Subject: Remote mower for ditch banks

Hello,

Our drainage association looks after ditches and dikes. Our central workshop builds and repairs the machines for all depots. We want to build a radio-controlled tracked mower with a sickle bar at its side, so that nobody has to walk or drive on the bank. We need 20 a year. It is a mid-priced machine: cost matters, but it must last many seasons and be repairable with ordinary workshop means.

The cut must be at least 1.5 m wide, and its far end must reach 2.7 m from the machine's centre line. From the remote, the operator moves the bar sideways by at least 650 mm, and tilts it from 45 degrees below level to upright. Stubble height must be adjustable from 60 mm or less to 100 mm or more. Old fence posts hide in the reeds. The bar must give way when it meets one, and go back to work without tools.

The machine climbs and crosses wet banks of 30 degrees, and drives at 6 km/h on the flat. Mean ground pressure stays below 35 kPa. Ready to work it weighs no more than 1.6 t. Folded for the trailer, it is at most 1.5 m wide and 2.5 m high.

In winter the front carries other tools of up to 355 kg, with flat-face couplers to ISO 16028. A light rake of 100 kg hangs at the rear. Its two lower eyes are 510 mm apart and take 20 mm pins.

Tracks and knives must stop when someone presses a stop button on the machine or on the remote, and when the radio signal is lost. The daily engine checks must need no tools.

Please send us a design that we can build from.

Regards,
Head of workshops

**Design reasoning**

**What the bank asks for**

The machine is planned at 1,400 kg: 1,100 for the carrier and 300 for the mower. On 30 degrees the slope pulls with 1,400 x 9.81 x 0.5 = 6.9 kN, and soft ground adds about 1.2 kN. Each track drive gives 900 N m at a pitch radius of 172 mm, or 5.2 kN, so the pair pulls 10.5 kN. At 650 degrees a second that is 7 km/h.

Climbing at 6 km/h takes 8.1 kN x 1.67 m/s = 13.5 kW. The knives take 30 N m x 110 rad/s = 3.3 kW. A 28 kW diesel leaves 11 kW for losses, fan and cylinders.

The tracks lie on the ground for 900 mm. At 280 mm wide they press with 13.7 kN / 0.504 m² = 27 kPa. Tracks of 200 mm would give 38 kPa and miss the limit.

**Getting the bar out, in and upright**

Folding the bar back along a track is the obvious choice. Lying flat with its guides it is about 240 mm deep, and beside a carrier of 1,280 mm that already exceeds 1.5 m. So the bar folds upright, and the whole root slides inward by 750 mm on a rail across the front.

A plain cylinder of 750 stroke would be about 920 mm long closed and 1,670 mm open. Its fixed pin would then stand about 1.1 m from the centre line, whichever end it is fixed to. Instead, two hinged links stand over the rail, and a 50/25 cylinder of only 260 stroke spreads them. The hoses follow the same links.

The carriage runs on twelve acetal pads round two stacked 60 mm square tubes. The parts that hang out sideways load it with about 1.2 kN m, an estimate, which pads 276 mm apart turn into 4.3 kN a side. The same parts also hang ahead of the rail. That adds some 0.5 kN m over pads only 72 mm apart, or 6.9 kN a side. At a friction of 0.15 all this takes 2 x 11.2 x 0.15 = 3.4 kN. The slope adds 0.9 kN, and the links, which push 168 mm above the rails' middle, about 1 kN more. The cylinder gives 6.1 kN at its worst lever.

**Giving way to a post**

A breakaway joint at the bar itself would have a latch lever of perhaps 200 mm, and would need 10 kN to hold 2 kN m. We let the whole rail swing about an upright pin at its left end and latch it at the right, 1,168 mm away. The latch is a 45 degree cap that a spring pulls down over a roller. The spring (7 mm wire, 7 coils) has 43 N/mm and is squeezed by 25 mm, then by 39 mm as the cap climbs: 1.1 to 1.7 kN. It lets go at 1.7 x 1.168 = 2.0 kN m, or about 0.8 kN at the far end of the cut. A lip on the cap rides back over the roller when the rail swings home. A stop ends the swing at 31 degrees, when the tip has moved back 1.3 m.

**Two knives that balance each other**

A single knife against fixed fingers is simpler, but nothing balances it. One knife weighs about 4 kg; at 1,050 rpm and 17 mm throw it shakes with 4 x 0.017 x 110² = 0.8 kN, and a single knife would need about twice the stroke. Two opposed knives cancel most of this, and together travel 68 mm. The upper has 20 blades of 84 mm, the lower 24 of 70 mm. Both make 1,680 mm, and the unequal pitches keep the blades from all cutting at once.

Sliding guides would grind in wet grit. The knives hang on swinging arms with bushed pins instead. Five spring-steel leaves press the upper knife down with about 115 N each, an estimate, and follow wear. Four rigid arms hold the lower knife, and only its free end slides, on an acetal pad. Each knife has one more, heavier arm near its head, because the rods come down at an angle and push the knife up and down.

The bar back is 42CrMo4 flat, 90 x 20. About 39 kg hangs beyond the head; at the first bolt holes that gives 331 N m / 4,930 mm³ = 67 MPa. It also sags about 24 mm at the tip.

**Head and arm**

The crank housing is also the pivot: its 100 mm trunnion turns in a bushed sleeve on the arm, and a 30 mm stub carries the rear. The motor sits on the pivot's axis, so its hoses move little when the bar folds.

Lifting the bar takes about 430 N m. The fold cylinder gives 650 N m through a link and rockers, from 50 degrees down to upright. The arm cylinder gives 2.2 kN m against about 1.1. A relief spring takes some 440 N m off the shoe (1.46 kN x 0.30 m). The shoe has three bolt positions, 35 mm apart.

**Carrier, front lift and rear linkage**

A folded 6 mm tub carries engine, pumps and tanks between the track beams. Two 50/30 cylinders lift the front with 11.3 kN m. A 355 kg tool with its mass 250 mm ahead of the plate needs 355 x 9.81 x 1.38 = 4.8 kN m. At the rear, a 40 mm shaft with levers lifts the rake with 3.8 kN m.

**Stopping without trusting the electronics**

The valve board switches the valves, but their supply runs through a separate safety relay. The hood's button and two stop contacts in the receiver, which open on the remote's stop and on loss of signal, hold that relay in. When it drops, the pumps centre, the spring brakes close and the engine's run input opens.

**Made for twenty a year**

Most plate parts are S355, laser-cut, folded and welded; the pivots of front lift, rear linkage and toggle lugs are reamed in line after welding. Pins and hubs are turned. The front hood is vacuum-formed ASA, which needs only one simple tool. The rear hood covers the hot engine, so it is rolled aluminium. Engine, pumps, track drives, tracks, cylinders and bearings are bought.

**Assembly and service**

The chassis is welded first, then takes rollers, idlers and drives, then lift frame and tracks. Tanks, engine and cooler drop in from above, followed by the deck with its wiring, then the hoods and the rear linkage. The mower is built separately and hooked on, with two bolts as locks. The rear hood comes off with four wing screws; the front one hinges open after two keepers are turned.

**Check against the brief**

- Cut: met, 1.68 m for 1.5. Reach: met, 3.07 m for 2.7. Side travel: met, 750 mm with the knives off. With them running it is under 650 mm: 100 mm out from the innermost position, a post at the near end of the cut opens the latch only at 2.0 kN m / (0.058 + 0.1) m = 12.7 kN, and the tracks pull 10.5 kN. If 650 mm must hold while mowing, which the association has yet to say, the hinge must move inward.
- Tilt: met, 50 degrees down to upright.
- Stubble: met at the shoe, with 50, 85 and 120 mm. Towards the tip it depends on the bar's angle, which the operator sets, and on the sag.
- Giving way: met by calculation with the bar out; release and reset to be tested. Missed with the bar shifted fully in: the cut then starts only 58 mm outside the hinge, and a post there has too little lever to open the latch. Before release the machine needs a switch on the rail that keeps the knives off until the carriage is far enough out for the latch to open, which costs some of the cut close to the track and some of the side travel while mowing. Past 31 degrees the bar is solid, and at 6 km/h even the tip uses up its 1.3 m in 0.8 s. So before release it also needs a switch that stops forward travel, but not reverse, while the rail is unlatched; the mowing speed at which this stops the machine in time, and the carriage position from which the knives may run, have to be tested with a post at the near end of the cut, where the swing is used up soonest. The model still lacks both switches.
- Climbing 30 degrees: met on pull. The grip on wet grass, at least 0.58 of the load on the tracks, and the balance when driving down nose first are to be tested; for the balance the centre of mass must lie over 0.35 m behind the idlers' axles, which has to be worked out. Crossing: with the centre of mass estimated 0.6 m up and 0.14 m towards the bar, the weight falls 0.49 m from the centre line, inside the track's edge at 0.64 m. To be tested.
- Speed: met, 7 km/h for 6. Ground pressure: met, 27 kPa of 35.
- Mass: 1.4 t of 1.6, an estimate to be weighed.
- Folded: met, 1.34 m of 1.5 over the steel and 2.26 m of 2.5 high with the front lift and the arm level. With the lift fully up it is too high, so it needs a transport stop at level, which the model lacks.
- Front tools: lift met; couplers met, three on each side. Rake: torque met, as 3.8 kN m on the 245 mm top lever pulls 15.5 kN against 0.98 kN of weight. The pin spacing is right at 510 mm, but the lugs are single plates: unless the rake's eyes are forked, which is to be asked, the lugs must become forks; to be tried on.
- Stops: circuit met; the knives have no brake, so their run-down is to be timed.
- Daily checks: met, if the aerial's lead has a plug that opens by hand, not drawn yet, because the aerial sits on the rear hood. Cost: not costed; quotes for the bought parts are to be had.
- Life: not shown; the bar's 67 MPa is static, so fatigue at its holes has to be worked out, and guide wear tested. Repair: met, as the knives unscrew and bushes and bearings are standard.

Two clearances are tight. The lift arms pass the coupler brackets with 8 mm and may sway nearly that much on a side slope. With the bar fully down, the rockers clear the crank cover by only 2 to 3 mm. Before release the arms need a side guide and the rockers a higher arch; both need checking on the first machine.

design.py (build123d, millimetres) builds the pieces and their assembly, and ends with product, the parts list, where each made piece names the folder of its shop programs. Its other words: bodies: what moves as one, the first standing still; joins: how the copies of a body hold; joints: a tree, each at 0 in the pose drawn; stops: copies that meet at the end of a range; loops: pins that close a linkage; couples: gears, screws, belts and cables; springs: their two ends; cables: drawn only; order: each copy with the way it comes from, and how far; show: about six seconds of the product at work; yearly: how many are made in a year; spec: the ratings, loads, sizes and flows of such a product; drives: what moves each axis; tools: tool points with their payload. Part 1 of 6:

FILE: design.py
"""Radio-controlled tracked carrier with a side-shifting double-knife sickle bar. It drives toward -y."""
import functools
import math
from collections import defaultdict, namedtuple
from contextlib import contextmanager

from build123d import *


# ---------------------------------------------------------------- sizes
PITCH = {3: 0.5, 4: 0.7, 6: 1, 8: 1.25, 10: 1.5, 12: 1.75, 16: 2, 20: 2.5}
CLEAR = {3: 3.4, 4: 4.5, 6: 6.6, 8: 9, 10: 11, 12: 13.5, 16: 17.5}
CIRCLIP = (19, 2.6, 4, 3.6)  # DIN 471 20: groove, back, ears, gap
RUN = 0.06  # play of a pin in its bore
N7, K5 = 0.02, 0.012  # interference of a bearing in its seat, and on its shaft
END_PLAY = 1  # of a pin between its head and its washer
SLIP = 0.2  # play of a welded boss or tube in its cut hole

# Tracks. Points are (y, z).
TRACK_X, TRACK_W, TRACK_LINKS = 500, 280, 46
CARCASS, LUG_H = 26, 28
LUG_FOOT = [(-56, 30), (-44, 14), (10, 14), (30, 64), (54, 144), (6, 144), (-22, 76)]  # (along the track, from its middle)
LUG_TOP = [(-44, 31), (-38, 24), (3, 24), (20, 67), (40, 132), (13, 132), (-13, 71)]
IDLER, IDLER_R, IDLER_T = (350, 199), 145, 25
SPROCKET, SPROCKET_R, SPROCKET_T, TEETH = (1480, 290), 159, 20, 15
ROLLER_R, ROLLER_W, ROLLER_Z = 65, 140, 119
ROLLER_YS = [570 + 170 * k for k in range(5)]
AXLE_L, WHEEL_SEAL, WHEEL_BORE = 150, 8, 52 - N7
TRACK_BEAM_Y, TRACK_BEAM_Z, TRACK_BEAM_T = (520, 1290), (90, 208), 8
GUIDE, GUIDE_Y, GUIDE_Z = 80, (560, 860), 248  # square tube of the idler slide
FORK_Y, SLIDE_END_Y, ABUTMENT_Y = 515, 770, 1120
DRIVE_PCD, SPROCKET_PCD, DRIVE_BOLTS = 195, 215, 8
MOTOR_PLATE_T, BRACE, BRACE_Y = 12, 40, 1608

# Chassis
TUB_HALF, TUB_T, TUB_Y, TUB_Z, TUB_LIP = 265, 6, (336, 1780), (200, 605), 294  # the lift arms pass the lip, and sway on a slope
CROSS_YS, CROSS_W, CROSS_H = (825, 1165), 100, 60
PIVOT_LUG_LEG = 35  # down each side of the cross tube
DECK_T = 4
DECK_Z = TUB_Z[1] + DECK_T
DECK_SCREW_X, BELLY_SCREW_X, NUT_BAR_T, DECK_NUT_BAR_W = 284, 125, 8, 20
DECK_SCREWS = [(s * DECK_SCREW_X, y) for s in (-1, 1) for y in (400, 800, 1250, 1700)]
BELLY_Y = 1400
BELLY_SCREWS = [(s * BELLY_SCREW_X, y) for s in (-1, 1) for y in (-145, 0, 145)]
HATCH_Z, HATCH_SCREWS = 490, [(s * 205, z) for s in (-1, 1) for z in (-92, 92)]
PORTAL_T, POST_X, POST_T, POST_Y, POST_TOP = 10, 370, 10, (1500, 1860), 1053
OUTRIGGER, OUTRIGGER_AT, OUTRIGGER_RIM = 80, (1710, 515), 22  # a square tube from the tub through each side post, which takes the hitch's pull in torsion
SHELF_Z, SHELF_T, GUARD_W, GUARD_T, GUARD_TOP = 600, 15, 70, 4, 900
GUARD_TIE, GUARD_EAR_R, GUSSET = (1545, 912), 34, ((285, POST_TOP), (235, 1005))  # (y, z) of the bolt across a guard's ears; (x, z) of a gusset's slope
PORTAL_TOP, LAMP_MOUNT_X, LAMP_MOUNT = GUSSET[1][1], 190, (60, 20, 45, 33)  # for a rear lamp or beacon: length, depth, height, and height of its bolt
TRAVEL_HOLE, LIFT_HOSE_HOLE, HOSE_SLOT = (1324, 388), (985, 300), (1040, 548)  # in the tub's sides
TRAVEL_WAY, LIFT_WAY, SLOT_WAY = (130, 150, 45), (64, 64, 32), (154, 60, 30)
DECK_HOLE, DECK_WAY = (-25, 820), (194, 164, 32)  # for hoses and loom

# Power pack
ENGINE_Y, CRANK_Z = 1030, 400
ENGINE_FEET = [(s * 205, y) for s in (-1, 1) for y in (40, 500)]  # the front pair is under the flywheel housing, for the pumps' overhang
MOUNT_H, ENGINE_FOOT_T = 50, 14
SAE_B_PILOT, SAE_B_BOLTS = 101.6, 146  # SAE J744 B two-bolt flange
SAE_A_PILOT, SAE_A_BOLTS = 82.55, 106.4  # SAE J744 A two-bolt flange
TRAVEL_PUMP_L, TOOL_PUMP_L, GEAR_PUMP_L, PUMP_FLANGE = 260, 170, 100, 14
TRAVEL_SECTIONS, TOOL_SECTION, PUMP_PORT = [(110, 1), (205, -1)], 85, (92, 25)
EXHAUST, EXHAUST_D, EXHAUST_BOLT, TAIL_Z, TAIL_R, LAGGING_T = (150, 1515, 730), 50, 42, 400, 100, 6
SOOT_FILTER, SOOT_FILTER_D, SOOT_FILTER_Y = (115, 450), 170, (110, 520)  # (x, z) from the crankshaft
SHIELD_GAP, SHIELD_BOLT_YS = 22, (170, 460)
COOLER_Z, COOLER_D, FAN_R, FAN_D = 720, 78, 195, 60
COOLER_SCREWS = [(s * 227, z) for s in (-1, 1) for z in (-200, 200)]
FAN_SCREWS = [(s * 160, z) for s in (-1, 1) for z in (-160, 160)]
TANK_X, TANK_Y, TANK_L, TANK_W, TANK_H, TANK_T = 189, 635, 560, 130, 372, 3  # 25 l each, and 22 clear of the pumps, which shake on their mounts
TANK_FEET, TANK_FOOT_X, NECK_Y = (-260, 260), 92, 570
OUTLET_YS, OUTLET_Z, OUTLET_L, BAFFLE_YS = (-60, 0, 60), 26, 12, (-100, 100)  # low in the middle, so that they draw on a slope either way
BATTERY_Y, BATTERY = 480, (278, 175, 190)  # EN 50342 L3
STRAP_X, STRAP_GAP = 168, 4
MANIFOLD_AT, MANIFOLD_SCREW = (-90, 660), 100
FUSE_AT, RELAY_AT, FUSE_EAR = (190, 872), (190, 950), 57
CASE_AT, CASE, CASE_T, CASE_EAR = (150, 724), (114, 188, 50), 5, (65, -5)
CASE_FLOOR, CASE_EAR_T, LID_T, LID_RIM, GASKET_T, GLAND_L = 3, 5, 3, 2, 3, 25
ENTRY_YS, ENTRY_Z = (-60, -30, 22, 60), 26  # of the cables
BOARD, BOARD_T, BOARD_Z = (90, 164), 1.6, 11
BOARD_HOLES = [(x, y) for x in (-40, 40) for y in (-77, 77)]
PLUG_X, PLUG_TOP, PLUG_YS = 38, 20, [55 - 11 * k for k in range(11)]  # a row of coil plugs along each edge
POWER_PLUGS, PLUG_PEG = [(-10, 73), (10, 73)], (6.17, -6.03)  # Molex Mega-Fit 76829 headers and their pegs
LID_HOLES = [(x, y) for x in (-50, 50) for y in (-87, 87)]

# Bodywork. A hood's section is (y, half width, height, shoulder radius), and the depth and half width of a channel in its top.
HOOD_Z, HOOD_T, REAR_HOOD_T, HOOD_LEAN, CHANNEL_RAMP = 615, 3, 2, 3, 16
FRONT_HOOD = ((330, 238, 220, 50, 16, 64), (882, 336, 380, 175, 2, 77))
REAR_HOOD = ((898, 337, 383, 170, 0, 0), (1712, 354, 408, 170, 0, 0))
HOOD_SCREW_Z, HOOD_SCREW_AT = 35, {FRONT_HOOD: (0.1, 0.2), REAR_HOOD: (0.2, 0.6)}
HOOD_HINGE, HOOD_HINGE_X, HOOD_STRAP_T = (316, 575), 241, 3  # (y, z)
HOOD_OPEN, HOOD_TAIL, HOOD_PAD_Y = 80, (40, 6), 850  # past its centre, it rests on the straps' tails
RIM_W, RIM_T = 8, 4
VENTS = [(374 + 22 * k, 94 + 14 * k, 178) for k in range(6)]  # y, from x, to x
VENT_W = 8
STOP_Y, STOP_HOLE = 750, 22.3
STOP_GUARD_D, STOP_GUARD_H, STOP_GUARD_T, STOP_GUARD_R = 112, 45, 2, 5
AERIAL_Y, GRIP_Y, HOOD_EYE = 1020, 1480, (145, 1672)
FRAME_FOOT_X = 332
FRAME_Y, FRAME_T, KEEPER_X, LAMP_X, LAMP_ARM_Z, LAMP_LEAD_Z = 896, 12, 65, 348, 930, 865
HEADLAMP_X, HEADLAMP_Z, HEADLAMP_SCREW = 137, 808, 52
PANEL_Y, PANEL_SCREWS = 331, [(x, 355) for x in (-190, 0, 190)]
COUPLER_Y, COUPLER_T, COUPLERS, COUPLER_STUD = 715, 6, [(348, 630), (386, 607), (348, 584)], 32  # (x, z)
SIDE_BOX_X, SIDE_BOX_W, SIDE_BOX_Y, SIDE_BOX_TOP = 450, 138, 1450, 798
SIDE_BOX_BOLTS = [(1530, 700), (1530, 770)]
SIDE_BOX_DRAIN = (10, 24)  # diameter, and up the floor from its lowest corner
RECEIVER_X, RECEIVER_Z, RECEIVER_EAR = 468, 815, 44
SHIELD_Y, SHIELD_T, SHIELD_LIP = 1495, 3, 40
SHIELD_EDGE = [(152, 90), (152, 118), (124, 156), (50, 156), (30, 132), (30, 70), (68, 0)]  # (x, z) from the inner top corner of the box

# Front lift and rear hitch. Points are (y, z).
LIFT_PIVOT, LIFT_RANGE = (1100, 420), (-6, 16)
LIFT_X, LIFT_T, LIFT_BOSS_L = 315, 20, 72
LIFT_BASE, LIFT_EYE, LIFT_TUBE_Y = (825, 245), (330, 335), 90
TOOL_FACE, TOOL_HALF, TOOL_Z, LOCK = -27, 268, (210, 540), (20, 245)
HITCH, HITCH_RANGE, HITCH_D, HITCH_L = (1800, 1140), (0, 70), 40, 890
HITCH_X, HITCH_BASE, HITCH_EYE = 418, (1660, 665), (1670, 1050)
BLOCK_X, BLOCK_BOLT, PAD_T, HUB_L = 322, 62, 10, 102
HITCH_LUG_X, HITCH_LUG_Z = 255, 280  # a rear implement is pinned here, and hangs by its own rod from the top lever

# Mount, beam and breakaway
MOUNT_T, MOUNT_PLAY, MOUNT_Z, HOOK_X = 8, 3, (198, 570), 180
BEAM, BEAM_L, BEAM_Y, BEAM_Z = 80, 1240, -75, 530
STRUT_X, HOOP_XS, HOOP_Y, HOOP_SPAN, HOOP_D, HOOP_R, RING = 207, (-92, 241), -96, 182, 20, 50, (-95, -63)
RAIL, RAIL_HALF, RAIL_Y, RAIL_ZS = 60, 535, -175, (442, 502)
RAIL_FRONT = -227
HINGE_X, HINGE_Z, HINGE_T, HINGE_R, HINGE_TAIL, BREAKAWAY = -590, (392, 552), 12, 16, (110, 40), 31
HINGE_PLATE_ZS, HINGE_POST_Z, HINGE_STOP_T, HINGE_BOSS_D = (410, 522), 406, 15, 50
LATCH_X, LATCH_Y, LATCH_Z, LATCH_T, LATCH_LIFT = 578, -155, (400, 562), 6, 14
CAP_Z, CAP_T, LATCH_ROD, LATCH_GUIDE, GUIDE_TOP = 607, 8, 25, 35, 590
CATCH, CATCH_D, CATCH_L, CATCH_SLOPE = (-100, 587), 32, 27, 45  # a roller, so that grit does not lock the latch
LATCH_SEAT, SEAT_T, LATCH_SPRING = 450, 8, (7, 50, 7, 131)  # wire, outside, coils, free length: it lets go at 2 kN m

# Side shift. Points are (x, z).
SHIFT = 750
CARRIAGE_X, CARRIAGE_L, CARRIAGE_Z = -375, 320, (387, 557)
SLIDE_PAD_X, SLIDE_PAD_Z, SLIDE_PAD_T, PAD_STEM = 138, 36, 10, 16  # far apart, against the overhung bar; they run on greased rails
BACK_SCREWS = (-135, -45, 45, 135)
APEX, TOGGLE_FOOT, TOGGLE_TOE, TOGGLE_EYE = (-654, 1165), (-590, 635), (-475, 640), (-716, 1005)
TOGGLE_T, INNER_GAP, OUTER_GAP, TOGGLE_LUG_H = 5, 70, 84, 83
FLAG_L, FLAG_T, FLAG_ANGLE = 40, 4, 70  # it keeps the cylinder's pin from turning
BAIL, BAIL_D, BAIL_AT = (OUTER_GAP + TOGGLE_T, 72), 8, 12  # span and height; its place along the outer link's heel
OUTER_BOLTS = [(-129, -35), (-174, -234)]  # from the apex
INNER_BOLTS = [(127, 37), (294, -189), (160, -358)]  # from the apex
WINDOW, WINDOW_WAY, WINDOW_TILT = (232, -378), (148, 96, 48), -14

# Root and arm. Points are (x, z).
ROOT, ARM_RANGE = (-442, 345), (-12, 25)
REAR_CHEEK_Y, FRONT_CHEEK_Y, CHEEK_T = -330, -630, 10
TIE, TIE_D, ROOT_EYE = (-193, 682), 50, (-368, 620)
STAY, STAY_W, STAY_T, STAY_BOLTS = (-383, 415), 90, 20, [(-26, 0), (26, 0)]
GUARD_AT = (-350, 550)
ARM_Y, ARM_T, UPRIGHT_T = (-600, -385), 5, 10
ARM_END, ARM_ROOT, ARM_FLOOR, ARM_SLOPE = (-940, 460), -410, 327, 8.3
RAISE_Y, RAISE_BASE, RAISE_EYE = -440, (-215, 615), (-320, 330)
SPRING_Y, SPRING_ROOT, SPRING_END, SPRING_LUG_Y = -548, (-378, 660), (-1083, 545), -504
RELIEF_SPRING, STUD_D = (10, 68, 52, 600), 22  # wire, outside, coils, free length: it takes 440 N m, and leaves 300 N on the shoe
HOSE_GUIDE_X, HOSE_GUIDE_Z, HOSE_GUIDE, STAPLE_D = -612, 365, (64, 85), 10  # span and height
CHEEK_HOLE, CHEEK_WAY = (-233, 380), (70, 70, 35)  # for the hoses
COVER_X, COVER_Y, COVER_Z, COVER_SCREW = (-272, -135), -642, (463, 644), (-256, 541)
TRAY_Z, TRAY_T, TRAY_STUD = 325, 4, (-622, 352)  # (y, z) of the bolt for the hose sleeve's clip
BLOCK_BOLTS = [(-615, 520), (-555, 520)]  # (y, z)
TRAY_BOLTS = [(-175, 385), (-175, 520)]
COCK_AT, CLIP_BOLTS = (-385, 722), [(-473, 729), (-473, 703)]

# Head. Points on the head are (u, w): along the bar toward the carrier, and up, from the crank's axis.
HEAD, BAR_RANGE = (-1078, 218), (-50, 90)
DROOP = 1.5
BRACKET_BOLTS, BRACKET_EYE = [(-920, 425), (-850, 415), (-922, 355)], (-858, 352)
FOLD_Y, FOLD_BASE, ROCKER_PIVOT, ROCKER_L, ROCKER_RISE = -380, (-508, 668), (-950, 355), 230, 22  # the rocker arches over the crank cover
LINK_L, LINK_KNEE = 286, (226, -63)  # from the ear: the cylinder's pin, and the rocker's
HEAD_EAR, LINK_T, LINK_GAP, ROCKER_GAP, LINK_BLOCK_AT = (-172, -16), 8, 26, 44, 170  # with the bar upright, the linkage is 40 degrees short of straight
TRUNNION_D, SLEEVE_Y = 100, (-615, -520)
STUB_D, REAR_BRACKET_Y, BRACKET_FOOT = 30, -330, (-790, 370)  # the head's rear bearing
STUB_BOLTS, STUB_FLANGE, STUB_UNIT_L = [(-58.5, 0), (58.5, 0)], 13, 26  # two-bolt flange of size 206
HOUSING_Y, HOUSING_FLANGE, HOUSING_PCD, ADAPTER_PCD, ADAPTER_Y = -495, 15, 158, 66, -665
WALL_T, WALL_U, WALL_W = 10, (-100, 98), (-107, 91)
HEAD_FLOOR_U, HEAD_FLOOR_LAND, RIB_SLOT = -80, 8, (-50, 20)  # the slot for the shoe's rib: its end, and its width
COVER_SCREWS = [(u, y) for u in (-55, 42) for y in (-490, -380)]  # (u, y)
THROW, THROW_ANGLE, ROD_L, ROD_T = 17, 106, 245, 20
BIG_END = 100 - N7  # seat of a 6013 bearing
UPPER_ROD_Y, LOWER_ROD_Y, ECCENTRIC_L = -470, -412, 38
SHOE_T, SHOE_BRACKET_T, SHOE_U, SHOE_BOLTS = 5, 12, (-176, 22), [(-435, -85), (-435, -50)]  # (y, w)
SHOE_LINE = [(-838, 182), (-822, 52, 30), (-755, -62, 100), (-590, -174, 200), (-285, -174, 30), (-250, -163)]  # (y, w, radius)
SHOE_NECK, SHOE_NOSE = 0, -30  # the inner edge, at the first bend and at the nose
FLAP_ANGLE, FLAP_R, SHOE_FLAPS = 30, 30, {2: (28, 124, 40), 3: (66, 188, 76)}  # on these faces of the shoe: from, to, and width
SHOE_RIB_T, SHOE_SPINE_H, SHOE_HANGER_U = 10, 25, -135
HEIGHT_STEP = 35  # cutting heights of 50, 85 and 120

# Cutter bar
BAR_U, BAR_Y, BAR_TOP, BAR_T = (-2040, 60), (-400, -310), -119, 20
BAR_BOLTS, BAR_BOLT_Y = (-170, -100, -30, 40), -345
SHEAR_W, BLADE_T, BLADE_Y, BLADE_L, BLADE_LAND, BEVEL = -124, 2.5, -440, 78, 26, 24
KNIFE_U, KNIFE_Y, KNIFE_W, KNIFE_T, KNIFE_GAP = -320, -452, 20, 6, 0.1
UPPER_PITCH, UPPER_BLADES, LOWER_PITCH, LOWER_BLADES = 84, 20, 70, 24
UPPER_ARM_US = [KNIFE_U - k * UPPER_PITCH / 2 for k in (1, 8, 19, 28, 35)]
LOWER_ARM_US = [KNIFE_U - k * LOWER_PITCH / 2 for k in (6, 16, 30, 38)]
UPPER_HEAD_ARM_U, LOWER_HEAD_ARM_U = -318, -256  # where each rod points at its knife, a rigid arm takes its lift and thrust
POST_AT_Y, LOWER_PIN_Y, POST_D, POST_COLLAR, GUIDE_ARM_W = -294, -424, 16, 5, 20
HOLDER_W, HOLDER_H, HOLDER_FOOT, HOLDER_BOLT_YS = 25, 34, 9, (-358, -328)
HEAD_ARM_W, HEAD_ARM_T, HEAD_POST_D, HEAD_POST_COLLAR, HEAD_BUSH_FLANGE = 25, 24, 25, 7, 1.5  # the two arms at the knife heads
HEAD_HOLDER_W, HEAD_HOLDER_H, HEAD_HOLDER_TOE, HEAD_HOLDER_STEP = 40, 50, 78, (22, 6)  # flat bar; its step, from the post and deep, clears the post's washer
LEAF_T, LEAF_W, LEAF_CROWN, LEAF_FREE = 4, 22, (108, 7), (7, 4)  # 24 N/mm; crown and nose are bent further than they sit, by 5 mm in all: 115 N on the upper knife
UPPER_HEAD_H, LOWER_HEAD_H = 30, 16  # of the wrist pins, over the backs
KNIFE_HEAD_T, KNIFE_HEAD_FOOT, LOWER_HEAD_Y, WRIST_BORE = 12, 14, -432, 11.98
UPPER_HEAD_SCREWS, LOWER_HEAD_SCREWS = (-60, -36, 28), (24, 42, 60)
PIN_D, PIN_COLLAR, SHORT_PIN_L, ARM_NOSE, BUSH_FLANGE, THRUST_PLAY = 12, 4, 11, 12, 1, 0.2
TIP_REST_U, TIP_REST_T = -1950, 8  # under the free end of the lower knife
TIP_BOLTS, TIP_POINT = [(-2022, -378), (-2022, -350)], (-2040, -525)  # (u, y)
TIP_GUIDE_T, TIP_GUIDE_W, TIP_GUIDE_U, TIP_PLAY = 3, 32, -1975, 0.3  # its nose keeps the last blade of the upper knife from lifting
TIP_GUIDE_LINE = [(-336, BAR_TOP), (-394, BAR_TOP), (-452, -108), (-476, SHEAR_W + BLADE_T + TIP_PLAY), (-496, SHEAR_W + BLADE_T + TIP_PLAY)]  # (y, w)

# Cylinders: bore, rod, stroke, closed length, pin, (width, slot) of each end, places of the ports. Lift, hitch, arm and bar stop where their cylinders bottom.
Ram = namedtuple("Ram", "bore rod stroke closed pin base tip ports")
LIFT_RAM = Ram(50, 30, 100, 480, 20, (48, 21), (48, 21), (75, 230))
HITCH_RAM = Ram(40, 20, 200, 375, 20, (26, 0), (26, 0), (50, 325))
VALVE_LEGS = (-11, 11)  # the hose ends of the holding valve at its head
SHIFT_RAM = Ram(50, 25, 260, 430, 20, (35, 0), (OUTER_GAP - 1, 0), (105, 342))
RAISE_RAM = Ram(40, 25, 80, 278, 20, (48, 21), (48, 21), (65, 185))
FOLD_RAM = Ram(40, 25, 315, 495, 20, (48, 11), (25, 0), (68, 195))  # closed, it stops the bar upright
PINS = {"Cylinder pin": (20, 48), "Ear pin": (20, LINK_GAP + 2 * LINK_T), "Rocker pin": (20, ROCKER_GAP + 2 * LINK_T)}  # diameter, grip

# ---------------------------------------------------------------- sketches and features
LOW = (Align.CENTER, Align.CENTER, Align.MIN)
HIGH = (Align.CENTER, Align.CENTER, Align.MAX)
CUT = Mode.SUBTRACT
X, Y, Z = Vector(1, 0, 0), Vector(0, 1, 0), Vector(0, 0, 1)


def polar(radius, degrees, about=(0, 0)):
    return about[0] + radius * math.cos(math.radians(degrees)), about[1] + radius * math.sin(math.radians(degrees))


def less(point, origin):
    """A point as seen from an origin; a radius after its coordinates is kept."""
    return point[0] - origin[0], point[1] - origin[1], *point[2:]


def bearing_of(a, b):
    return math.degrees(math.atan2(b[1] - a[1], b[0] - a[0]))


def closed_face(arcs):
    """The face inside arcs (start, middle or None, end) that straight lines connect."""
    edges = []
    for (start, middle, end), following in zip(arcs, arcs[1:] + arcs[:1]):
        if middle is not None:
            edges.append(Edge.make_three_point_arc(start, middle, end))
        if (following[0] - end).length > 1e-6:
            edges.append(Edge.make_line(end, following[0]))
    face = Face(Wire(edges))
    return face if face.normal_at().Z > 0 else -face


def outline(*corners, about=(0, 0)):
    """A face from its corners, (x, y) or (x, y, radius)."""
    points, arcs = [Vector(*less(c, about)[:2]) for c in corners], []
    for k, (corner, p) in enumerate(zip(corners, points)):
        if len(corner) < 3 or not corner[2]:
            arcs.append((p, None, p))
            continue
        a, b = (points[k - 1] - p).normalized(), (points[(k + 1) % len(points)] - p).normalized()
        half, r = math.acos(a.dot(b)) / 2, corner[2]
        arcs.append((p + a * (r / math.tan(half)), p + (a + b).normalized() * (r / math.sin(half) - r), p + b * (r / math.tan(half))))
    return closed_face(arcs)


def wraps(*circles):
    """For circles (x, y, radius) in counter-clockwise order: the angles between which a belt lies on each."""
    leaves = [bearing_of(a, b) - math.degrees(math.acos((a[2] - b[2]) / math.dist(a[:2], b[:2]))) for a, b in zip(circles, circles[1:] + circles[:1])]
    return [(leaves[k - 1], leaves[k - 1] + (leaves[k] - leaves[k - 1]) % 360) for k in range(len(circles))]


def hull(*circles, about=(0, 0)):
    """The face inside a belt round circles (x, y, radius) in counter-clockwise order."""
    circles = [less(c, about) for c in circles]
    return closed_face([(Vector(polar(c[2], a, c)), Vector(polar(c[2], (a + b) / 2, c)) if c[2] else None, Vector(polar(c[2], b, c))) for c, (a, b) in zip(circles, wraps(*circles))])


def strip(t, r, *line):
    """The section of a folded sheet: t thick to the left of the line, with the inner radius r, or that which a corner names."""
    points = [Vector(*p[:2]) for p in line]
    lefts = [Z.cross((b - a).normalized()) for a, b in zip(points, points[1:])]
    near, far = [], []
    for corner, p, a, b in zip(line, points, lefts[:1] + lefts, lefts + lefts[-1:]):
        q, turn, inner = p + (a + b) * (t / (1 + a.dot(b))), a.cross(b).Z, (*corner, r)[2]
        near.append((p.X, p.Y, (inner + t * (turn > 0)) * (abs(turn) > 1e-9)))
        far.append((q.X, q.Y, (inner + t * (turn < 0)) * (abs(turn) > 1e-9)))
    return outline(*near, *far[::-1])


def oblong(x0, x1, y0, y1, r=0):
    return outline((x0, y0, r), (x1, y0, r), (x1, y1, r), (x0, y1, r))


def opening(way, grow=0):
    """The face of a way for hoses: (length, width, corner radius)."""
    half, across = way[0] / 2 + grow, way[1] / 2 + grow
    return oblong(-half, half, -across, across, way[2] + grow)


def half_section(*corners):
    """Corners (radius, z) of a piece that is turned about z."""
    return Plane.XZ * outline(*corners)


def square_tube(w, h, wall):
    return oblong(-w / 2, w / 2, -h / 2, h / 2, 1.5 * wall) - oblong(wall - w / 2, w / 2 - wall, wall - h / 2, h / 2 - wall, 0.5 * wall)


def bent_path(radius, *points):
    with BuildLine() as line:
        FilletPolyline(*points, radius=radius)
    return line.wire()


def holes(d, *points, on=Plane.XY, depth=None):
    with Locations(on), Locations(*points):
        Hole(d / 2, depth)


def tapped(d, depth, *points, on=Plane.XY):
    """Blind threads: the tap drill goes three pitches deeper."""
    core, drilled = (d - PITCH[d]) / 2, depth + 3 * PITCH[d]
    tool = Solid.revolve(half_section((0, 0), (d / 2, 0), (d / 2, -depth), (core, -depth), (core, -drilled), (0, -drilled - 0.6 * core)), 360, Axis.Z)
    with Locations(on), Locations(*points):
        add(tool, mode=CUT)


def block(x0, x1, y0, y1, z0, z1, r=0, mode=Mode.ADD):
    extrude(Plane.XY.offset(z0) * oblong(x0, x1, y0, y1, r), z1 - z0, mode=mode)


def rod(d, start, end, mode=Mode.ADD):
    way = Vector(end) - Vector(start)
    add(Solid.make_cylinder(d / 2, way.length, Plane(start, z_dir=way)), mode=mode)


def circle_of(diameter, count, first=0):
    return [polar(diameter / 2, first + 360 * k / count) for k in range(count)]


def facing(origin, way, x=X):
    return Plane(origin, x_dir=x, z_dir=way)


UNDER = facing((0, 0, 0), -Z)

# ---------------------------------------------------------------- sizes that follow from others
TRACK_BEAM_HALF = AXLE_L / 2 + TRACK_BEAM_T
WHEEL_SEAT = ROLLER_W / 2 - WHEEL_SEAL - 15
TRACK_WHEELS = [(*IDLER, IDLER_R), (ROLLER_YS[-1], ROLLER_Z, ROLLER_R), (*SPROCKET, SPROCKET_R)]
DRIVE_HOLES = circle_of(DRIVE_PCD, DRIVE_BOLTS, 180 / DRIVE_BOLTS)
TANK_Z = TUB_Z[0] + 2 * TUB_T
TANK_SCREWS = [(s * TANK_FOOT_X, TANK_Y + y) for s in (-1, 1) for y in TANK_FEET]
CASE_SCREWS = [(s * CASE_EAR[0], CASE_EAR[1]) for s in (-1, 1)]
DECK_NUTS = {6: [*PANEL_SCREWS, *[(CASE_AT[0] + x, CASE_AT[1] + y) for x, y in CASE_SCREWS], *[(x + s * FUSE_EAR, y) for x, y in (FUSE_AT, RELAY_AT) for s in (-1, 1)]],
             8: [p for s in (-1, 1) for p in ((s * STRAP_X, BATTERY_Y), (MANIFOLD_AT[0] + s * MANIFOLD_SCREW, MANIFOLD_AT[1]))]}
ROOT_SPAN = REAR_CHEEK_Y - FRONT_CHEEK_Y - CHEEK_T
UPPER_BACK_W = SHEAR_W + BLADE_T
LOWER_BACK_W = SHEAR_W - KNIFE_GAP - BLADE_T - KNIFE_T
HEAD_POST_US, POST_US = [LOWER_HEAD_ARM_U, UPPER_HEAD_ARM_U], [*UPPER_ARM_US, *LOWER_ARM_US]
MOUNT_HALF = TOOL_HALF + MOUNT_PLAY + MOUNT_T
BAR_MID = BAR_TOP - BAR_T / 2
HOLDER_TOP = BAR_TOP - BAR_T + HOLDER_H
ARM_SEAT_W = HOLDER_TOP + BUSH_FLANGE + POST_COLLAR
POST_L = POST_COLLAR + HOLDER_H + 2 * BUSH_FLANGE + THRUST_PLAY
HEAD_BUSH_SPAN = HEAD_HOLDER_H - HEAD_HOLDER_STEP[1] + 2 * HEAD_BUSH_FLANGE
HEAD_SEAT_W = BAR_TOP + HEAD_HOLDER_H + HEAD_BUSH_FLANGE + HEAD_POST_COLLAR
HEAD_POST_L = HEAD_POST_COLLAR + HEAD_BUSH_SPAN + THRUST_PLAY
LONG_PIN_L = PIN_COLLAR + ARM_NOSE + 2 * BUSH_FLANGE + THRUST_PLAY
UPPER_THROW, LOWER_THROW = polar(THROW, THROW_ANGLE), polar(THROW, THROW_ANGLE + 180)
UPPER_WRIST, LOWER_WRIST = [(throw[0] - math.sqrt(ROD_L**2 - (w - throw[1]) ** 2), w) for throw, w in ((UPPER_THROW, UPPER_BACK_W + KNIFE_T + UPPER_HEAD_H), (LOWER_THROW, LOWER_BACK_W + KNIFE_T + LOWER_HEAD_H))]
EAR = polar(math.hypot(*HEAD_EAR), bearing_of((0, 0), HEAD_EAR) + DROOP, HEAD)
EAR_REACH, KNEE_REACH = math.dist(ROCKER_PIVOT, EAR), math.hypot(*LINK_KNEE)
ROCKER_ANGLE = bearing_of(ROCKER_PIVOT, EAR) - math.degrees(math.acos((EAR_REACH**2 + ROCKER_L**2 - KNEE_REACH**2) / (2 * EAR_REACH * ROCKER_L)))
KNEE = polar(ROCKER_L, ROCKER_ANGLE, ROCKER_PIVOT)
LINK_ANGLE = bearing_of(EAR, KNEE) - bearing_of((0, 0), LINK_KNEE)
FOLD_EYE = polar(LINK_L, LINK_ANGLE, EAR)
SPRING_L = math.dist(SPRING_ROOT, SPRING_END) + STUD_D + RELIEF_SPRING[0]


def arm_top(x):
    return ARM_END[1] - (x - ARM_END[0]) * math.tan(math.radians(ARM_SLOPE))


def blade_places(pitch, count):
    return [KNIFE_U - pitch * (k + 0.5) for k in range(count)]


def rivet_places(pitch, count):
    return blade_places(pitch / 2, 2 * count)


def track_places(first):
    """Places on the track's pitch line, one a link: x along the track, y outward."""
    wheels = [(y, z, r + CARCASS / 2) for y, z, r in TRACK_WHEELS[2:] + TRACK_WHEELS[:2]]
    angles, runs = wraps(*wheels), []
    for k, (wheel, (a, b)) in enumerate(zip(wheels, angles)):
        following = wheels[(k + 1) % 3]
        runs += [(wheel, a, math.radians(b - a) * wheel[2], True), (wheel, b, math.dist(polar(wheel[2], b, wheel), polar(following[2], b, following)), False)]
    pitch, places = sum(run[2] for run in runs) / TRACK_LINKS, []
    for link in range(TRACK_LINKS):
        s = (link + first) * pitch
        for wheel, angle, length, curved in runs:
            if s <= length:
                angle += math.degrees(s / wheel[2]) * curved
                places.append(Location(polar(s * (not curved), angle + 90, polar(wheel[2], angle, wheel)), angle - 90))
                break
            s -= length
    return places


def hood_corners(section, inset=0.0, below=0.0):
    """The corners of a hood's right half, from its foot to its middle."""
    _, half, high, r, dip, floor = section
    lean, out = math.tan(math.radians(HOOD_LEAN)), inset * math.tan(math.atan2(dip, CHANNEL_RAMP) / 2)
    channel = [(floor + CHANNEL_RAMP + out, high - inset, 14 - inset), (floor + out, high - dip - inset, 6 + inset)]
    return [(half - inset + lean * below, -below), (half - inset - lean * (high - inset), high - inset, r - inset), *channel * (dip > 0)]


def mirrored(corners):
    return [(-x, *rest) for x, *rest in corners[::-1]]


def hood_section(section, inset=0.0, below=0.0):
    right = hood_corners(section, inset, below)
    return outline(*right, *mirrored(right))


def hood_at(hood, share):
    return tuple(a + (b - a) * share for a, b in zip(*hood))


def hood_body(hood, inset=0.0, below=0.0, beyond=0.0):
    """A hood as a solid, from its front edge at y = 0 and its lower edge at z = 0."""
    sections = [hood_at(hood, share) for share in (-beyond, 1 + beyond)]
    return Solid.make_loft([(Plane.XZ.offset(hood[0][0] - s[0]) * hood_section(s, inset, below)).outer_wire() for s in sections], ruled=True)


def hood_top(hood, y, channel=False):
    """The plane of a hood's top, or of its channel's floor, with its origin at y on the centre line."""
    (y0, h0), (y1, h1) = [(section[0], section[2] - section[4] * channel) for section in hood]
    return facing((0, y - y0, h0 + (h1 - h0) * (y - y0) / (y1 - y0)), (0, h0 - h1, y1 - y0))


def hood_sides(hood):
    """The planes of a hood's sides at its screws, with y upward."""
    (y0, w0, *_), (y1, w1, *_) = hood
    lean, planes = math.tan(math.radians(HOOD_LEAN)), []
    for s in (-1, 1):
        along, up = Vector(s * (w1 - w0), y1 - y0, 0) * s, Vector(-s * lean, 0, 1)
        for y, half, *_ in [hood_at(hood, share) for share in HOOD_SCREW_AT[hood]]:
            planes.append(facing(Vector(s * half, y - y0, 0) + up * HOOD_SCREW_Z, along.cross(up), along))
    return planes


# ---------------------------------------------------------------- chassis
def make_tub():
    high = TUB_Z[1] - TUB_Z[0] - TUB_T
    with BuildPart() as tub:  # from the front edge of its floor
        extrude(Plane.XZ * strip(TUB_T, 9, (-TUB_LIP, high), (-TUB_HALF, high), (-TUB_HALF, 0), (TUB_HALF, 0), (TUB_HALF, high), (TUB_LIP, high)), TUB_Y[0] - TUB_Y[1])
        corner = (TUB_Y[0], TUB_Z[0])
        holes(25, less(LIFT_PIVOT, corner), on=Plane.YZ)
        for at, way in ((TRAVEL_HOLE, TRAVEL_WAY), (LIFT_HOSE_HOLE, LIFT_WAY), (HOSE_SLOT, SLOT_WAY)):
            extrude(Plane.YZ * (Pos(less(at, corner)) * opening(way)), TUB_HALF, both=True, mode=CUT)
        floor = Plane.XY.shift_origin((0, -TUB_Y[0], 0))
        holes(CLEAR[8], *DECK_SCREWS, *[(x, BELLY_Y + y) for x, y in BELLY_SCREWS], *TANK_SCREWS, on=floor)
        holes(CLEAR[12], *[(x, ENGINE_Y + y) for x, y in ENGINE_FEET], on=floor)
        holes(20, (0, 440), (0, 1000), (0, 1740), on=floor)  # drains
        block(-100, 100, BELLY_Y - TUB_Y[0] - 130, BELLY_Y - TUB_Y[0] + 130, 0, TUB_T, 25, CUT)  # under the sump
    return tub.part


def nut_bar(*places, width=25):
    """A flat bar behind the tub's thin plate, with the threads of a row of bolts."""
    with BuildPart() as bar:
        block(min(places) - 20, max(places) + 20, -width / 2, width / 2, 0, NUT_BAR_T)
        holes(8, *[(place, 0) for place in places])
    return bar.part


def make_deck_nut_bar():
    return nut_bar(*{y for _, y in DECK_SCREWS}, width=DECK_NUT_BAR_W)


def make_belly_nut_bar():
    return nut_bar(*{y for _, y in BELLY_SCREWS})


def make_tank_nut_bar():
    return nut_bar(-TANK_FOOT_X, TANK_FOOT_X)


def make_belly_plate():
    with BuildPart() as plate:
        extrude(oblong(-145, 145, -165, 165, 20), TUB_T)
        holes(CLEAR[8], *BELLY_SCREWS)
    return plate.part


def make_front_wall():
    with BuildPart() as wall:  # from the middle of the hatch
        extrude(oblong(-TUB_HALF, TUB_HALF, TUB_Z[0] - HATCH_Z, TUB_Z[1] - HATCH_Z, 6), TUB_T)
        block(-180, 180, -75, 75, 0, TUB_T, 20, CUT)
        holes(6, *HATCH_SCREWS)
    return wall.part


def make_hatch():
    with BuildPart() as hatch:
        extrude(oblong(-223, 223, -112, 112, 8), 2)
        holes(CLEAR[6], *HATCH_SCREWS)
    return hatch.part


def make_portal():
    right = [(TUB_HALF + 10, TUB_Z[0], 10), (TUB_HALF + 10, 500, 30), (POST_X, 580), (POST_X, POST_TOP), (*GUSSET[0], 25), (*GUSSET[1], 20)]
    with BuildPart() as portal:  # from the cooler's centre
        extrude(outline(*right, *mirrored(right), about=(0, COOLER_Z)), PORTAL_T)
        block(-212, 212, -220, 220, 0, PORTAL_T, 25, CUT)
        holes(CLEAR[8], *COOLER_SCREWS)
        holes(90, (EXHAUST[0], TAIL_Z - COOLER_Z))
    return portal.part


def make_lamp_mount():
    length, deep, high, bolt = LAMP_MOUNT
    with BuildPart() as mount:
        block(-length / 2, length / 2, -deep / 2, deep / 2, 0, high)
        holes(CLEAR[8], (0, bolt), on=Plane.YZ)
    return mount.part


def make_grille():
    with BuildPart() as grille:
        with BuildSketch():
            RectangleRounded(500, 480, 15)
            with GridLocations(210, 28, 2, 15):
                SlotOverall(190, 16, mode=CUT)
        extrude(amount=2)
        holes(CLEAR[8], *COOLER_SCREWS)
    return grille.part


def make_side_post():
    (y, z), half = OUTRIGGER_AT, OUTRIGGER / 2 + OUTRIGGER_RIM
    heel = [(y - half - 40, 570, 40), (y - half, z - half, 25), (y + half, z - half, 25)]  # round the outrigger
    with BuildPart() as post:  # from the hitch shaft
        extrude(outline((POST_Y[0], 570, 10), *heel, (POST_Y[1], 570, 30), (POST_Y[1], POST_TOP), (1715, POST_TOP), (POST_Y[0], GUARD_TOP + 10, 20), about=HITCH), POST_T)
        extrude(Pos(less(OUTRIGGER_AT, HITCH)) * opening((OUTRIGGER, OUTRIGGER, 9), SLIP), POST_T, mode=CUT)
        holes(12, less(GUARD_TIE, HITCH))
    return post.part


def make_outrigger():
    with BuildPart() as tube:  # it stands proud of the post, for the weld
        extrude(square_tube(OUTRIGGER, OUTRIGGER, 6), POST_X + POST_T + 8 - TUB_HALF)
    return tube.part


def make_block_pad():
    knee, foot = [less(p, (BLOCK_X, POST_TOP)) for p in GUSSET]
    end = polar(math.dist(knee, foot) - 17, bearing_of(knee, foot), knee)
    with BuildPart() as pad:  # it runs on down the gusset's slope
        extrude(Plane.XZ * strip(PAD_T, 25, end, knee, (POST_X + POST_T - BLOCK_X, 0)), 85, both=True)
        holes(CLEAR[12], (0, -BLOCK_BOLT), (0, BLOCK_BOLT))
    return pad.part


def make_shelf():
    with BuildPart() as shelf:
        extrude(oblong(0, GUARD_W, 0, 205), SHELF_T)
        block(14, GUARD_W - 14, 38, 78, 0, SHELF_T, 19, CUT)  # for the hoses
    return shelf.part


def make_cylinder_guard():
    (y, z), r, high = less(GUARD_TIE, (POST_Y[0], SHELF_Z)), GUARD_EAR_R, GUARD_TOP - SHELF_Z
    with BuildPart() as guard:  # a channel in front of the cylinder and its hoses, with an ear on each flange
        extrude(strip(GUARD_T, 5, (0, y + r), (0, 0), (GUARD_W, 0), (GUARD_W, y + r)), z + r)
        extrude(Plane.YZ * outline((-1, 0), (50, 0), (50, z - 2.2 * r, 30), (y + r, z - r, 30), (y + r, z + r, 0.9 * r), (y - r + 4, z + r, 0.9 * r), (y - r + 4, high, 4), (-1, high)), GUARD_W, mode=Mode.INTERSECT)
        holes(CLEAR[8], *[less(p, (POST_Y[0], SHELF_Z)) for p in SIDE_BOX_BOLTS], on=Plane.YZ.offset(GUARD_W), depth=5)
        holes(CLEAR[12], (y, z), on=Plane.YZ)
    return guard.part


def make_guard_spacer():
    return ring(45, 13, GUARD_W - 2 * GUARD_T, 1)


def lug(bore, r, high, half, t):
    with BuildPart() as plate:  # from its pin
        extrude(hull((-half, -high, 0), (half, -high, 0), (0, 0, r)), t)
        holes(bore, (0, 0))
    return plate.part


def make_hitch_lug():
    return lug(20, 22, HITCH_BASE[1] - SHELF_Z, 40, 10)


def make_lift_lug():
    return lug(20, 23, LIFT_BASE[1] - TUB_Z[0], 41, LIFT_T)


def make_pivot_lug():
    y, half, top, foot = CROSS_YS[1], CROSS_W / 2 + PIVOT_LUG_LEG, TUB_Z[0], TUB_Z[0] - CROSS_H
    with BuildPart() as plate:  # a saddle, welded round three sides of the cross tube
        extrude(hull((y - half + 10, foot + 10, 10), (y + half - 10, foot + 10, 10), (y + half - 30, top, 30), (*LIFT_PIVOT, 42), about=LIFT_PIVOT), 12)
        extrude(Pos(less((y, foot), LIFT_PIVOT)) * opening((CROSS_W + SLIP, 2 * CROSS_H, 9)), 12, mode=CUT)
        holes(25, (0, 0))
    return plate.part


def make_cross_tube():
    with BuildPart() as tube:
        extrude(square_tube(CROSS_W, CROSS_H, 6), TRACK_X - TRACK_BEAM_HALF, both=True)
    return tube.part


def make_deck():
    right = [(TUB_LIP, PANEL_Y, 15), (TUB_LIP, COUPLER_Y + COUPLER_T, 15), (364, COUPLER_Y + COUPLER_T), (364, 800, 10), (350, 860, 20), (365, 1778, 5), (250, 1778, 5), (250, ENGINE_Y - 30, 30)]
    with BuildPart() as deck:
        extrude(outline(*right, *mirrored(right)), DECK_T)
        holes(CLEAR[8], *DECK_SCREWS)
        for d, points in DECK_NUTS.items():
            holes(CLEAR[d], *points)
        holes(CLEAR[6], *[(s * FRAME_FOOT_X, FRAME_Y - FRAME_T / 2) for s in (-1, 1)])
        holes(56, *[(s * TANK_X, NECK_Y) for s in (-1, 1)])
        extrude(Pos(DECK_HOLE) * opening(DECK_WAY), DECK_T, mode=CUT)
    return deck.part


def edging(way, t, back=2):
    """A rubber channel round an opening in a plate that lies on z = 0."""
    with BuildPart() as trim:
        for grow, z, high in ((4, -2, 2), (0, 0, t), (4, t, 2)):
            extrude(Plane.XY.offset(z) * (opening(way, grow) - opening(way, -back)), high, dir=Z)
    return trim.part


def make_travel_edging():
    return edging(TRAVEL_WAY, TUB_T)


def make_lift_edging():
    return edging(LIFT_WAY, TUB_T)


def make_slot_edging():
    return edging(SLOT_WAY, TUB_T)


def make_deck_edging():
    return edging(DECK_WAY, DECK_T)


# ---------------------------------------------------------------- running gear
def make_track_beam():
    low, top = [z - ROLLER_Z for z in TRACK_BEAM_Z]
    with BuildPart() as beam:  # from the height of the axles at its front end
        extrude(Plane.XZ * strip(TRACK_BEAM_T, 12, (TRACK_BEAM_HALF, low), (TRACK_BEAM_HALF, top), (-TRACK_BEAM_HALF, top), (-TRACK_BEAM_HALF, low)), TRACK_BEAM_Y[0] - TRACK_BEAM_Y[1])
        holes(CLEAR[12], *[(y - TRACK_BEAM_Y[0], 0) for y in ROLLER_YS], on=Plane.YZ)
    return beam.part


def make_motor_plate():
    with BuildPart() as plate:
        with BuildSketch():
            add(hull((1230, 140, 0), (TRACK_BEAM_Y[1] + 20, 140, 0), (*SPROCKET, 122), (BRACE_Y + 16, SPROCKET[1] - 22, 10), (BRACE_Y + 16, SPROCKET[1] + 22, 10), (*SPROCKET, 122), (1230, 260, 0), about=SPROCKET))
        extrude(amount=MOTOR_PLATE_T)
        holes(166, (0, 0))
        holes(CLEAR[12], *DRIVE_HOLES)
    return plate.part


def make_drive_brace():
    with BuildPart() as tube:
        extrude(square_tube(BRACE, BRACE, 4), TRACK_X - TRACK_BEAM_HALF - MOTOR_PLATE_T - TUB_HALF)
    return tube.part


def make_guide_tube():
    with BuildPart() as tube:
        extrude(square_tube(GUIDE, GUIDE, 4), GUIDE_Y[1] - GUIDE_Y[0])
    return tube.part


def make_abutment():
    with BuildPart() as plate:
        extrude(outline((-55, -GUIDE / 2), (55, -GUIDE / 2), (36, 36, 12), (-36, 36, 12)), 20)
        holes(CLEAR[16], (0, 0))
    return plate.part


def make_slide_tube():
    with BuildPart() as tube:
        extrude(square_tube(GUIDE - 10, GUIDE - 10, 5), SLIDE_END_Y - FORK_Y - 12)
    return tube.part


def make_slide_end():
    with BuildPart() as plate:
        extrude(oblong(-32, 32, -32, 32, 6), 12)
        holes(16, (0, 0))
    return plate.part


def make_fork_cheek():
    web, high = FORK_Y - IDLER[0], GUIDE_Z - IDLER[1]
    with BuildPart() as cheek:  # from the axle
        extrude(outline((-30, -30, 29), (20, -30, 40), (web - 70, high - 38, 40), (web, high - 38), (web, high + 38), (web - 70, high + 38, 40), (-30, 25, 20)), 10)
        holes(CLEAR[12], (0, 0))
    return cheek.part


def make_fork_web():
    with BuildPart() as web:
        extrude(oblong(-AXLE_L / 2, AXLE_L / 2, -38, 38), 15)
    return web.part


def wheel_bore(stock=0):
    """The inside of a roller or hub, with seats for two 6205 bearings and their seals; stock: what is left on them for grinding."""
    end, seat, r = ROLLER_W / 2, WHEEL_SEAT, WHEEL_BORE / 2
    return [(r + 0.5, end), (r - stock, end - 0.5 - stock), (r - stock, seat), (22, seat), (22, -seat), (r - stock, -seat), (r - stock, 0.5 + stock - end), (r + 0.5, -end)]


def make_roller(stock=0):
    end = ROLLER_W / 2
    with BuildPart() as roller:  # its treads are hardened
        revolve(half_section((ROLLER_R - 2, -end), (ROLLER_R, 2 - end), (ROLLER_R, -38), (39, -38), (39, 38), (ROLLER_R, 38), (ROLLER_R, end - 2), (ROLLER_R - 2, end), *wheel_bore(stock)), Axis.Z)
    return roller.part

def make_idler_hub():
    end = ROLLER_W / 2
    with BuildPart() as hub:
        revolve(half_section((39, -end), (40, 1 - end), (40, end - 1), (39, end), *wheel_bore()), Axis.Z)
    return hub.part


def make_idler_wheel():
    with BuildPart() as wheel:
        Cylinder(IDLER_R, IDLER_T, align=LOW)
        holes(80 + SLIP, (0, 0))
        holes(56, *circle_of(186, 6))
    return wheel.part


def make_axle():
    end, seat, r = AXLE_L / 2, WHEEL_SEAT, 12.49
    with BuildPart() as axle:  # the inner rings slide on, and the spacers clamp them
        revolve(half_section((0, -end), (12, -end), (r, 0.5 - end), (r, -seat), (15, -seat), (15, seat), (r, seat), (r, end - 0.5), (12, end), (0, end)), Axis.Z)
        for way in (Z, -Z):
            tapped(12, 26, (0, 0), on=facing(way * end, way))
    return axle.part


def ring(outside, bore, length, edge=0.5):
    with BuildPart() as tube:
        Cylinder(outside / 2, length, align=LOW)
        Hole(bore / 2)
        if edge:
            chamfer(tube.edges().filter_by(GeomType.CIRCLE), edge)
    return tube.part


def make_axle_spacer():
    return ring(32, 25.2, (AXLE_L - ROLLER_W) / 2 + WHEEL_SEAL, 0.5)


def make_sprocket():
    root, first = SPROCKET_R, wraps(*TRACK_WHEELS)[2][0]
    with BuildPart() as sprocket:
        with BuildSketch() as sketch:
            Circle(root)
            with PolarLocations(root, TEETH, first):
                add(outline((-5, -18), (23, -7, 5), (23, 7, 5), (-5, 18)))
            fillet([v for v in sketch.vertices() if abs(math.hypot(v.X, v.Y) - root) < 0.01 and abs(v.Y) > 0.01], 3)
            Circle(90.25, mode=CUT)
        extrude(amount=SPROCKET_T)
        holes(CLEAR[12], *circle_of(SPROCKET_PCD, DRIVE_BOLTS))
    return sprocket.part


def make_track():
    grown = lambda by: hull(*[(y, z, r + by) for y, z, r in TRACK_WHEELS])
    half = TRACK_W / 2
    skin = Solid.extrude(Pos(0, 0, -half) * grown(CARCASS + LUG_H), Z * TRACK_W)
    bars = [Solid.make_loft([Wire.make_polygon([(x, y, s * z) for x, z in corners]) for y, corners in ((3, LUG_FOOT), (CARCASS / 2 + LUG_H + 1, LUG_TOP))], ruled=True) for s in (-1, 1)]
    horn = Solid.extrude(outline((-16, -8), (16, -8), (7, -35), (-7, -35)), Z * 17)
    with BuildPart() as track:
        extrude(grown(CARCASS), half, both=True)
        extrude(grown(0), half, both=True, mode=CUT)
        lugs = [place * bar for k, bar in enumerate(bars) for place in track_places(0.25 + k / 2)]
        add([(one & skin).solid() for one in lugs] + [place * Pos(0, 0, z) * horn for place in track_places(0.5) for z in (-33, 16)])
        with Locations(*track_places(0)):
            Box(42, CARCASS + 8, SPROCKET_T + 6, mode=CUT)  # windows for the teeth
    return track.part


def make_final_drive_case():
    """Fixed part of a final drive; z = 0 is the face of its flange, and the hub lies toward +z."""
    with BuildPart() as case:
        revolve(half_section((0, -125), (60, -125, 8), (74, -60), (82.5, -55), (82.5, 0), (112, 0), (112, 20), (60, 20), (60, 110), (66, 110), (66, 130), (0, 130)), Axis.Z)
        block(-25, 25, 20, 76, -122, -68)
        holes(12, *DRIVE_HOLES, depth=21)
    return case.part


def make_final_drive_ports():
    with BuildPart() as ports:  # for travel, drain, brake and second speed; the block is bolted on once the case is through its plate
        block(-25, 25, 76, 162, -122, -68)
    return ports.part


def make_final_drive_hub():
    seat = TRACK_BEAM_HALF - SPROCKET_T / 2
    with BuildPart() as hub:
        revolve(half_section((60.05, 20.1), (92, 20.1), (92, seat - 20), (122, seat - 20), (122, seat), (90, seat), (90, 185, 10), (30, 185), (30, 190), (0, 190), (0, 130.1), (66.1, 130.1), (66.1, 109.9), (60.05, 109.9)), Axis.Z)
        holes(12, *circle_of(SPROCKET_PCD, DRIVE_BOLTS))
    return hub.part


def make_tensioner():
    length = ABUTMENT_Y - SLIDE_END_Y
    with BuildPart() as tensioner:
        coils = [p for k in range(10) for p in ((25, 160 + 18 * k), (34, 164 + 18 * k, 4), (34, 174 + 18 * k, 4))]
        revolve(half_section((0, -12), (8, -12), (8, 0), (17, 0), (17, 50), (28, 50), (28, 148), (35, 148), (35, 158), *coils, (25, 340), (35, 340), (35, length), (8, length), (8, length - 30), (0, length - 30)), Axis.Z)
    return tensioner.part


# ---------------------------------------------------------------- power pack
def oval_flange(bolts, width, ear):
    return hull((-bolts / 2, 0, ear), (0, 0, width / 2), (bolts / 2, 0, ear), (0, 0, width / 2))


OUTLET = facing(Vector(EXHAUST) - Vector(0, ENGINE_Y, CRANK_Z), -Z, Y)
EXHAUST_BOLTS = [(-EXHAUST_BOLT, 0), (EXHAUST_BOLT, 0)]


def exhaust_flange():
    return oval_flange(2 * EXHAUST_BOLT, EXHAUST_D + 20, 12)


def make_exhaust_flange():
    with BuildPart() as flange:
        extrude(exhaust_flange(), 6)
        holes(EXHAUST_D + SLIP, (0, 0))
        holes(CLEAR[8], *EXHAUST_BOLTS)
    return flange.part


def tail_points(start=1, beyond=PORTAL_T + 25):
    return [(0, 0, -start), (0, 0, TAIL_Z - EXHAUST[2]), (0, TUB_Y[1] + beyond - EXHAUST[1], TAIL_Z - EXHAUST[2])]


def bent_tube(d, radius, points, wall=2):
    path = bent_path(radius, *points)
    with BuildPart() as tube:
        with BuildSketch(Plane(path @ 0, z_dir=path % 0)):
            Circle(d / 2)
            Circle(d / 2 - wall, mode=CUT)
        sweep(path=path)
    return tube.part


def make_tail_pipe():  # it ends outside the portal
    return bent_tube(EXHAUST_D, TAIL_R, tail_points())


def make_lagging():
    return bent_tube(EXHAUST_D + 2 * LAGGING_T, TAIL_R, tail_points(25, -60), LAGGING_T - 0.02)


SHIELD_R = SOOT_FILTER_D / 2 + SHIELD_GAP
SHIELD_SEATS = [facing(Vector(SOOT_FILTER[0], y, SOOT_FILTER[1]) + way * SHIELD_R, way, Y) for way in (Z, X) for y in SHIELD_BOLT_YS]


def make_heat_shield():
    (x, z), (y0, y1), r = SOOT_FILTER, SOOT_FILTER_Y, SHIELD_R
    with BuildPart() as shield:  # from the pump pad; over the particulate filter, with air on both sides
        extrude(Plane.XZ.offset(15 - y0) * strip(1, 3, (x - r, z + 45), (x - 45, z + r), (x + 45, z + r), (x + r, z + 45), (x + r, z - 120)), y0 - y1 - 30)
        for seat in SHIELD_SEATS:
            holes(CLEAR[8], (0, 0), on=seat.offset(1), depth=2)
    return shield.part


def make_engine():
    foot = TUB_Z[0] + TUB_T + MOUNT_H - CRANK_Z
    with BuildPart() as engine:  # from the pump pad, on the crankshaft's axis
        revolve(outline((0, 0), (95, 0), (170, 60), (170, 110), (0, 110)), Axis.Y)  # flywheel housing
        block(-115, 115, 110, 540, -110, 250, 20)
        block(-95, 95, 180, 500, -175, -110, 30)  # deep sump for slopes
        block(-100, 100, 130, 520, 250, 345, 15)
        block(-70, 70, 150, 500, 345, 405, 35)  # rocker cover
        rod(SOOT_FILTER_D, *[(SOOT_FILTER[0], y, SOOT_FILTER[1]) for y in SOOT_FILTER_Y])  # particulate filter
        for seat in SHIELD_SEATS:
            rod(20, seat.origin, seat.offset(-SHIELD_GAP - 5).origin)
            holes(8, (0, 0), on=seat, depth=16)
        block(100, 165, 270, 425, 260, 390, 20)  # exhaust manifold
        extrude(OUTLET * exhaust_flange(), -12)
        rod(EXHAUST_D, OUTLET.origin, OUTLET.origin + Z * 70)
        holes(EXHAUST_D - 4, (0, 0), on=OUTLET, depth=40)
        holes(8, *EXHAUST_BOLTS, on=OUTLET, depth=12)
        rod(140, (-130, 60, 460), (-130, 360, 460))  # air cleaner
        block(-160, -100, 270, 440, 250, 410, 20)  # intake manifold
        rod(120, (-165, 300, 150), (-165, 450, 150))  # alternator
        rod(85, (140, 100, 20), (140, 185, 20))  # starter
        rod(80, (110, 380, 60), (200, 380, 60))  # oil filter
        rod(130, (0, 540, 0), (0, 570, 0))
        rod(110, (0, 540, 200), (0, 570, 200))  # water pump
        for x, y in ENGINE_FEET:
            extrude(Plane.XZ.offset(-y) * outline((x * 0.5, -60), (x * 0.5, foot), (x * 1.17, foot), (x * 1.17, foot + ENGINE_FOOT_T), (x * 0.8, foot + ENGINE_FOOT_T)), 30, both=True)
        holes(CLEAR[12], *ENGINE_FEET, on=Plane.XY.offset(foot), depth=20)
        rod(SAE_B_PILOT, (0, 0, 0), (0, 95, 0), CUT)
        rod(30, (0, 60, 0), (0, 95, 0))  # stub of the flywheel
        holes(12, (-SAE_B_BOLTS / 2, 0), (SAE_B_BOLTS / 2, 0), on=Plane.XZ, depth=26)
    return engine.part


def make_pump_coupling():
    with BuildPart() as coupling:
        revolve(half_section((11, 0), (28, 0), (28, 22), (40, 22), (40, 48), (28, 48), (28, 70), (15, 70), (15, 38), (11, 38)), Axis.Z)
    return coupling.part


def pump(length, high, sections, through):
    """z = 0 is the face of the flange; the body lies toward +z."""
    with BuildPart() as unit:
        extrude(oval_flange(SAE_B_BOLTS, 120, 16), PUMP_FLANGE)
        Cylinder(SAE_B_PILOT / 2, 9, align=HIGH)
        Cylinder(11, 45, align=HIGH)
        block(-56, 56, -60, 60, PUMP_FLANGE, length, 18)
        for z, s in sections:  # port block, with the control solenoid on top and two elbows on the side s
            for y in (-PUMP_PORT[1], PUMP_PORT[1]):
                rod(26, (0, y, z), (s * (PUMP_PORT[0] + 9), y, z))
            block(-58, 58, -high, high, z - 25, z + 25, 12)
            rod(34, (-55, high + 12, z), (55, high + 12, z))
        if through:
            extrude(Plane.XY.offset(length) * oval_flange(SAE_B_BOLTS, 120, 16), -26)
            rod(SAE_B_PILOT, (0, 0, length - 10), (0, 0, length), CUT)
            rod(22, (0, 0, length - 47), (0, 0, length), CUT)
            holes(12, (-SAE_B_BOLTS / 2, 0), (SAE_B_BOLTS / 2, 0), on=Plane.XY.offset(length), depth=26)
        holes(CLEAR[12], (-SAE_B_BOLTS / 2, 0), (SAE_B_BOLTS / 2, 0), depth=PUMP_FLANGE)
    return unit.part


def make_travel_pump():
    with BuildPart() as unit:
        add(pump(TRAVEL_PUMP_L, 85, TRAVEL_SECTIONS, True))
        block(-45, 45, -100, -58, 28, 80, 4)  # two valves on the charge pressure: one opens the brakes, one shifts the speed
        for x in (-22, 22):
            rod(34, (x, -100, 54), (x, -145, 54))
    return unit.part


def make_tool_pump():
    return pump(TOOL_PUMP_L, 85, [(TOOL_SECTION, 1)], True)


def make_gear_pump():
    return pump(GEAR_PUMP_L, 60, (), False)


def make_engine_mount():
    with BuildPart() as mount:
        revolve(half_section((6, 0), (37.5, 0), (37.5, 4), (33, 25), (37.5, MOUNT_H - 4), (37.5, MOUNT_H), (6, MOUNT_H), (6, MOUNT_H - 18), (0, MOUNT_H - 18), (0, 18), (6, 18)), Axis.Z)
    return mount.part


def make_cooler():
    with BuildPart() as cooler:  # water and oil side by side
        block(-238, 238, -245, 245, 0, COOLER_D, 10)
        with GridLocations(14, 0, 29, 1):
            Box(9, 300, COOLER_D, align=LOW, mode=CUT)  # air passages of the core
        rod(2 * FAN_R, (0, 0, COOLER_D - 12), (0, 0, COOLER_D), CUT)
        holes(8, *COOLER_SCREWS, depth=20)
        holes(6, *FAN_SCREWS, on=Plane.XY.offset(COOLER_D), depth=16)
    return cooler.part
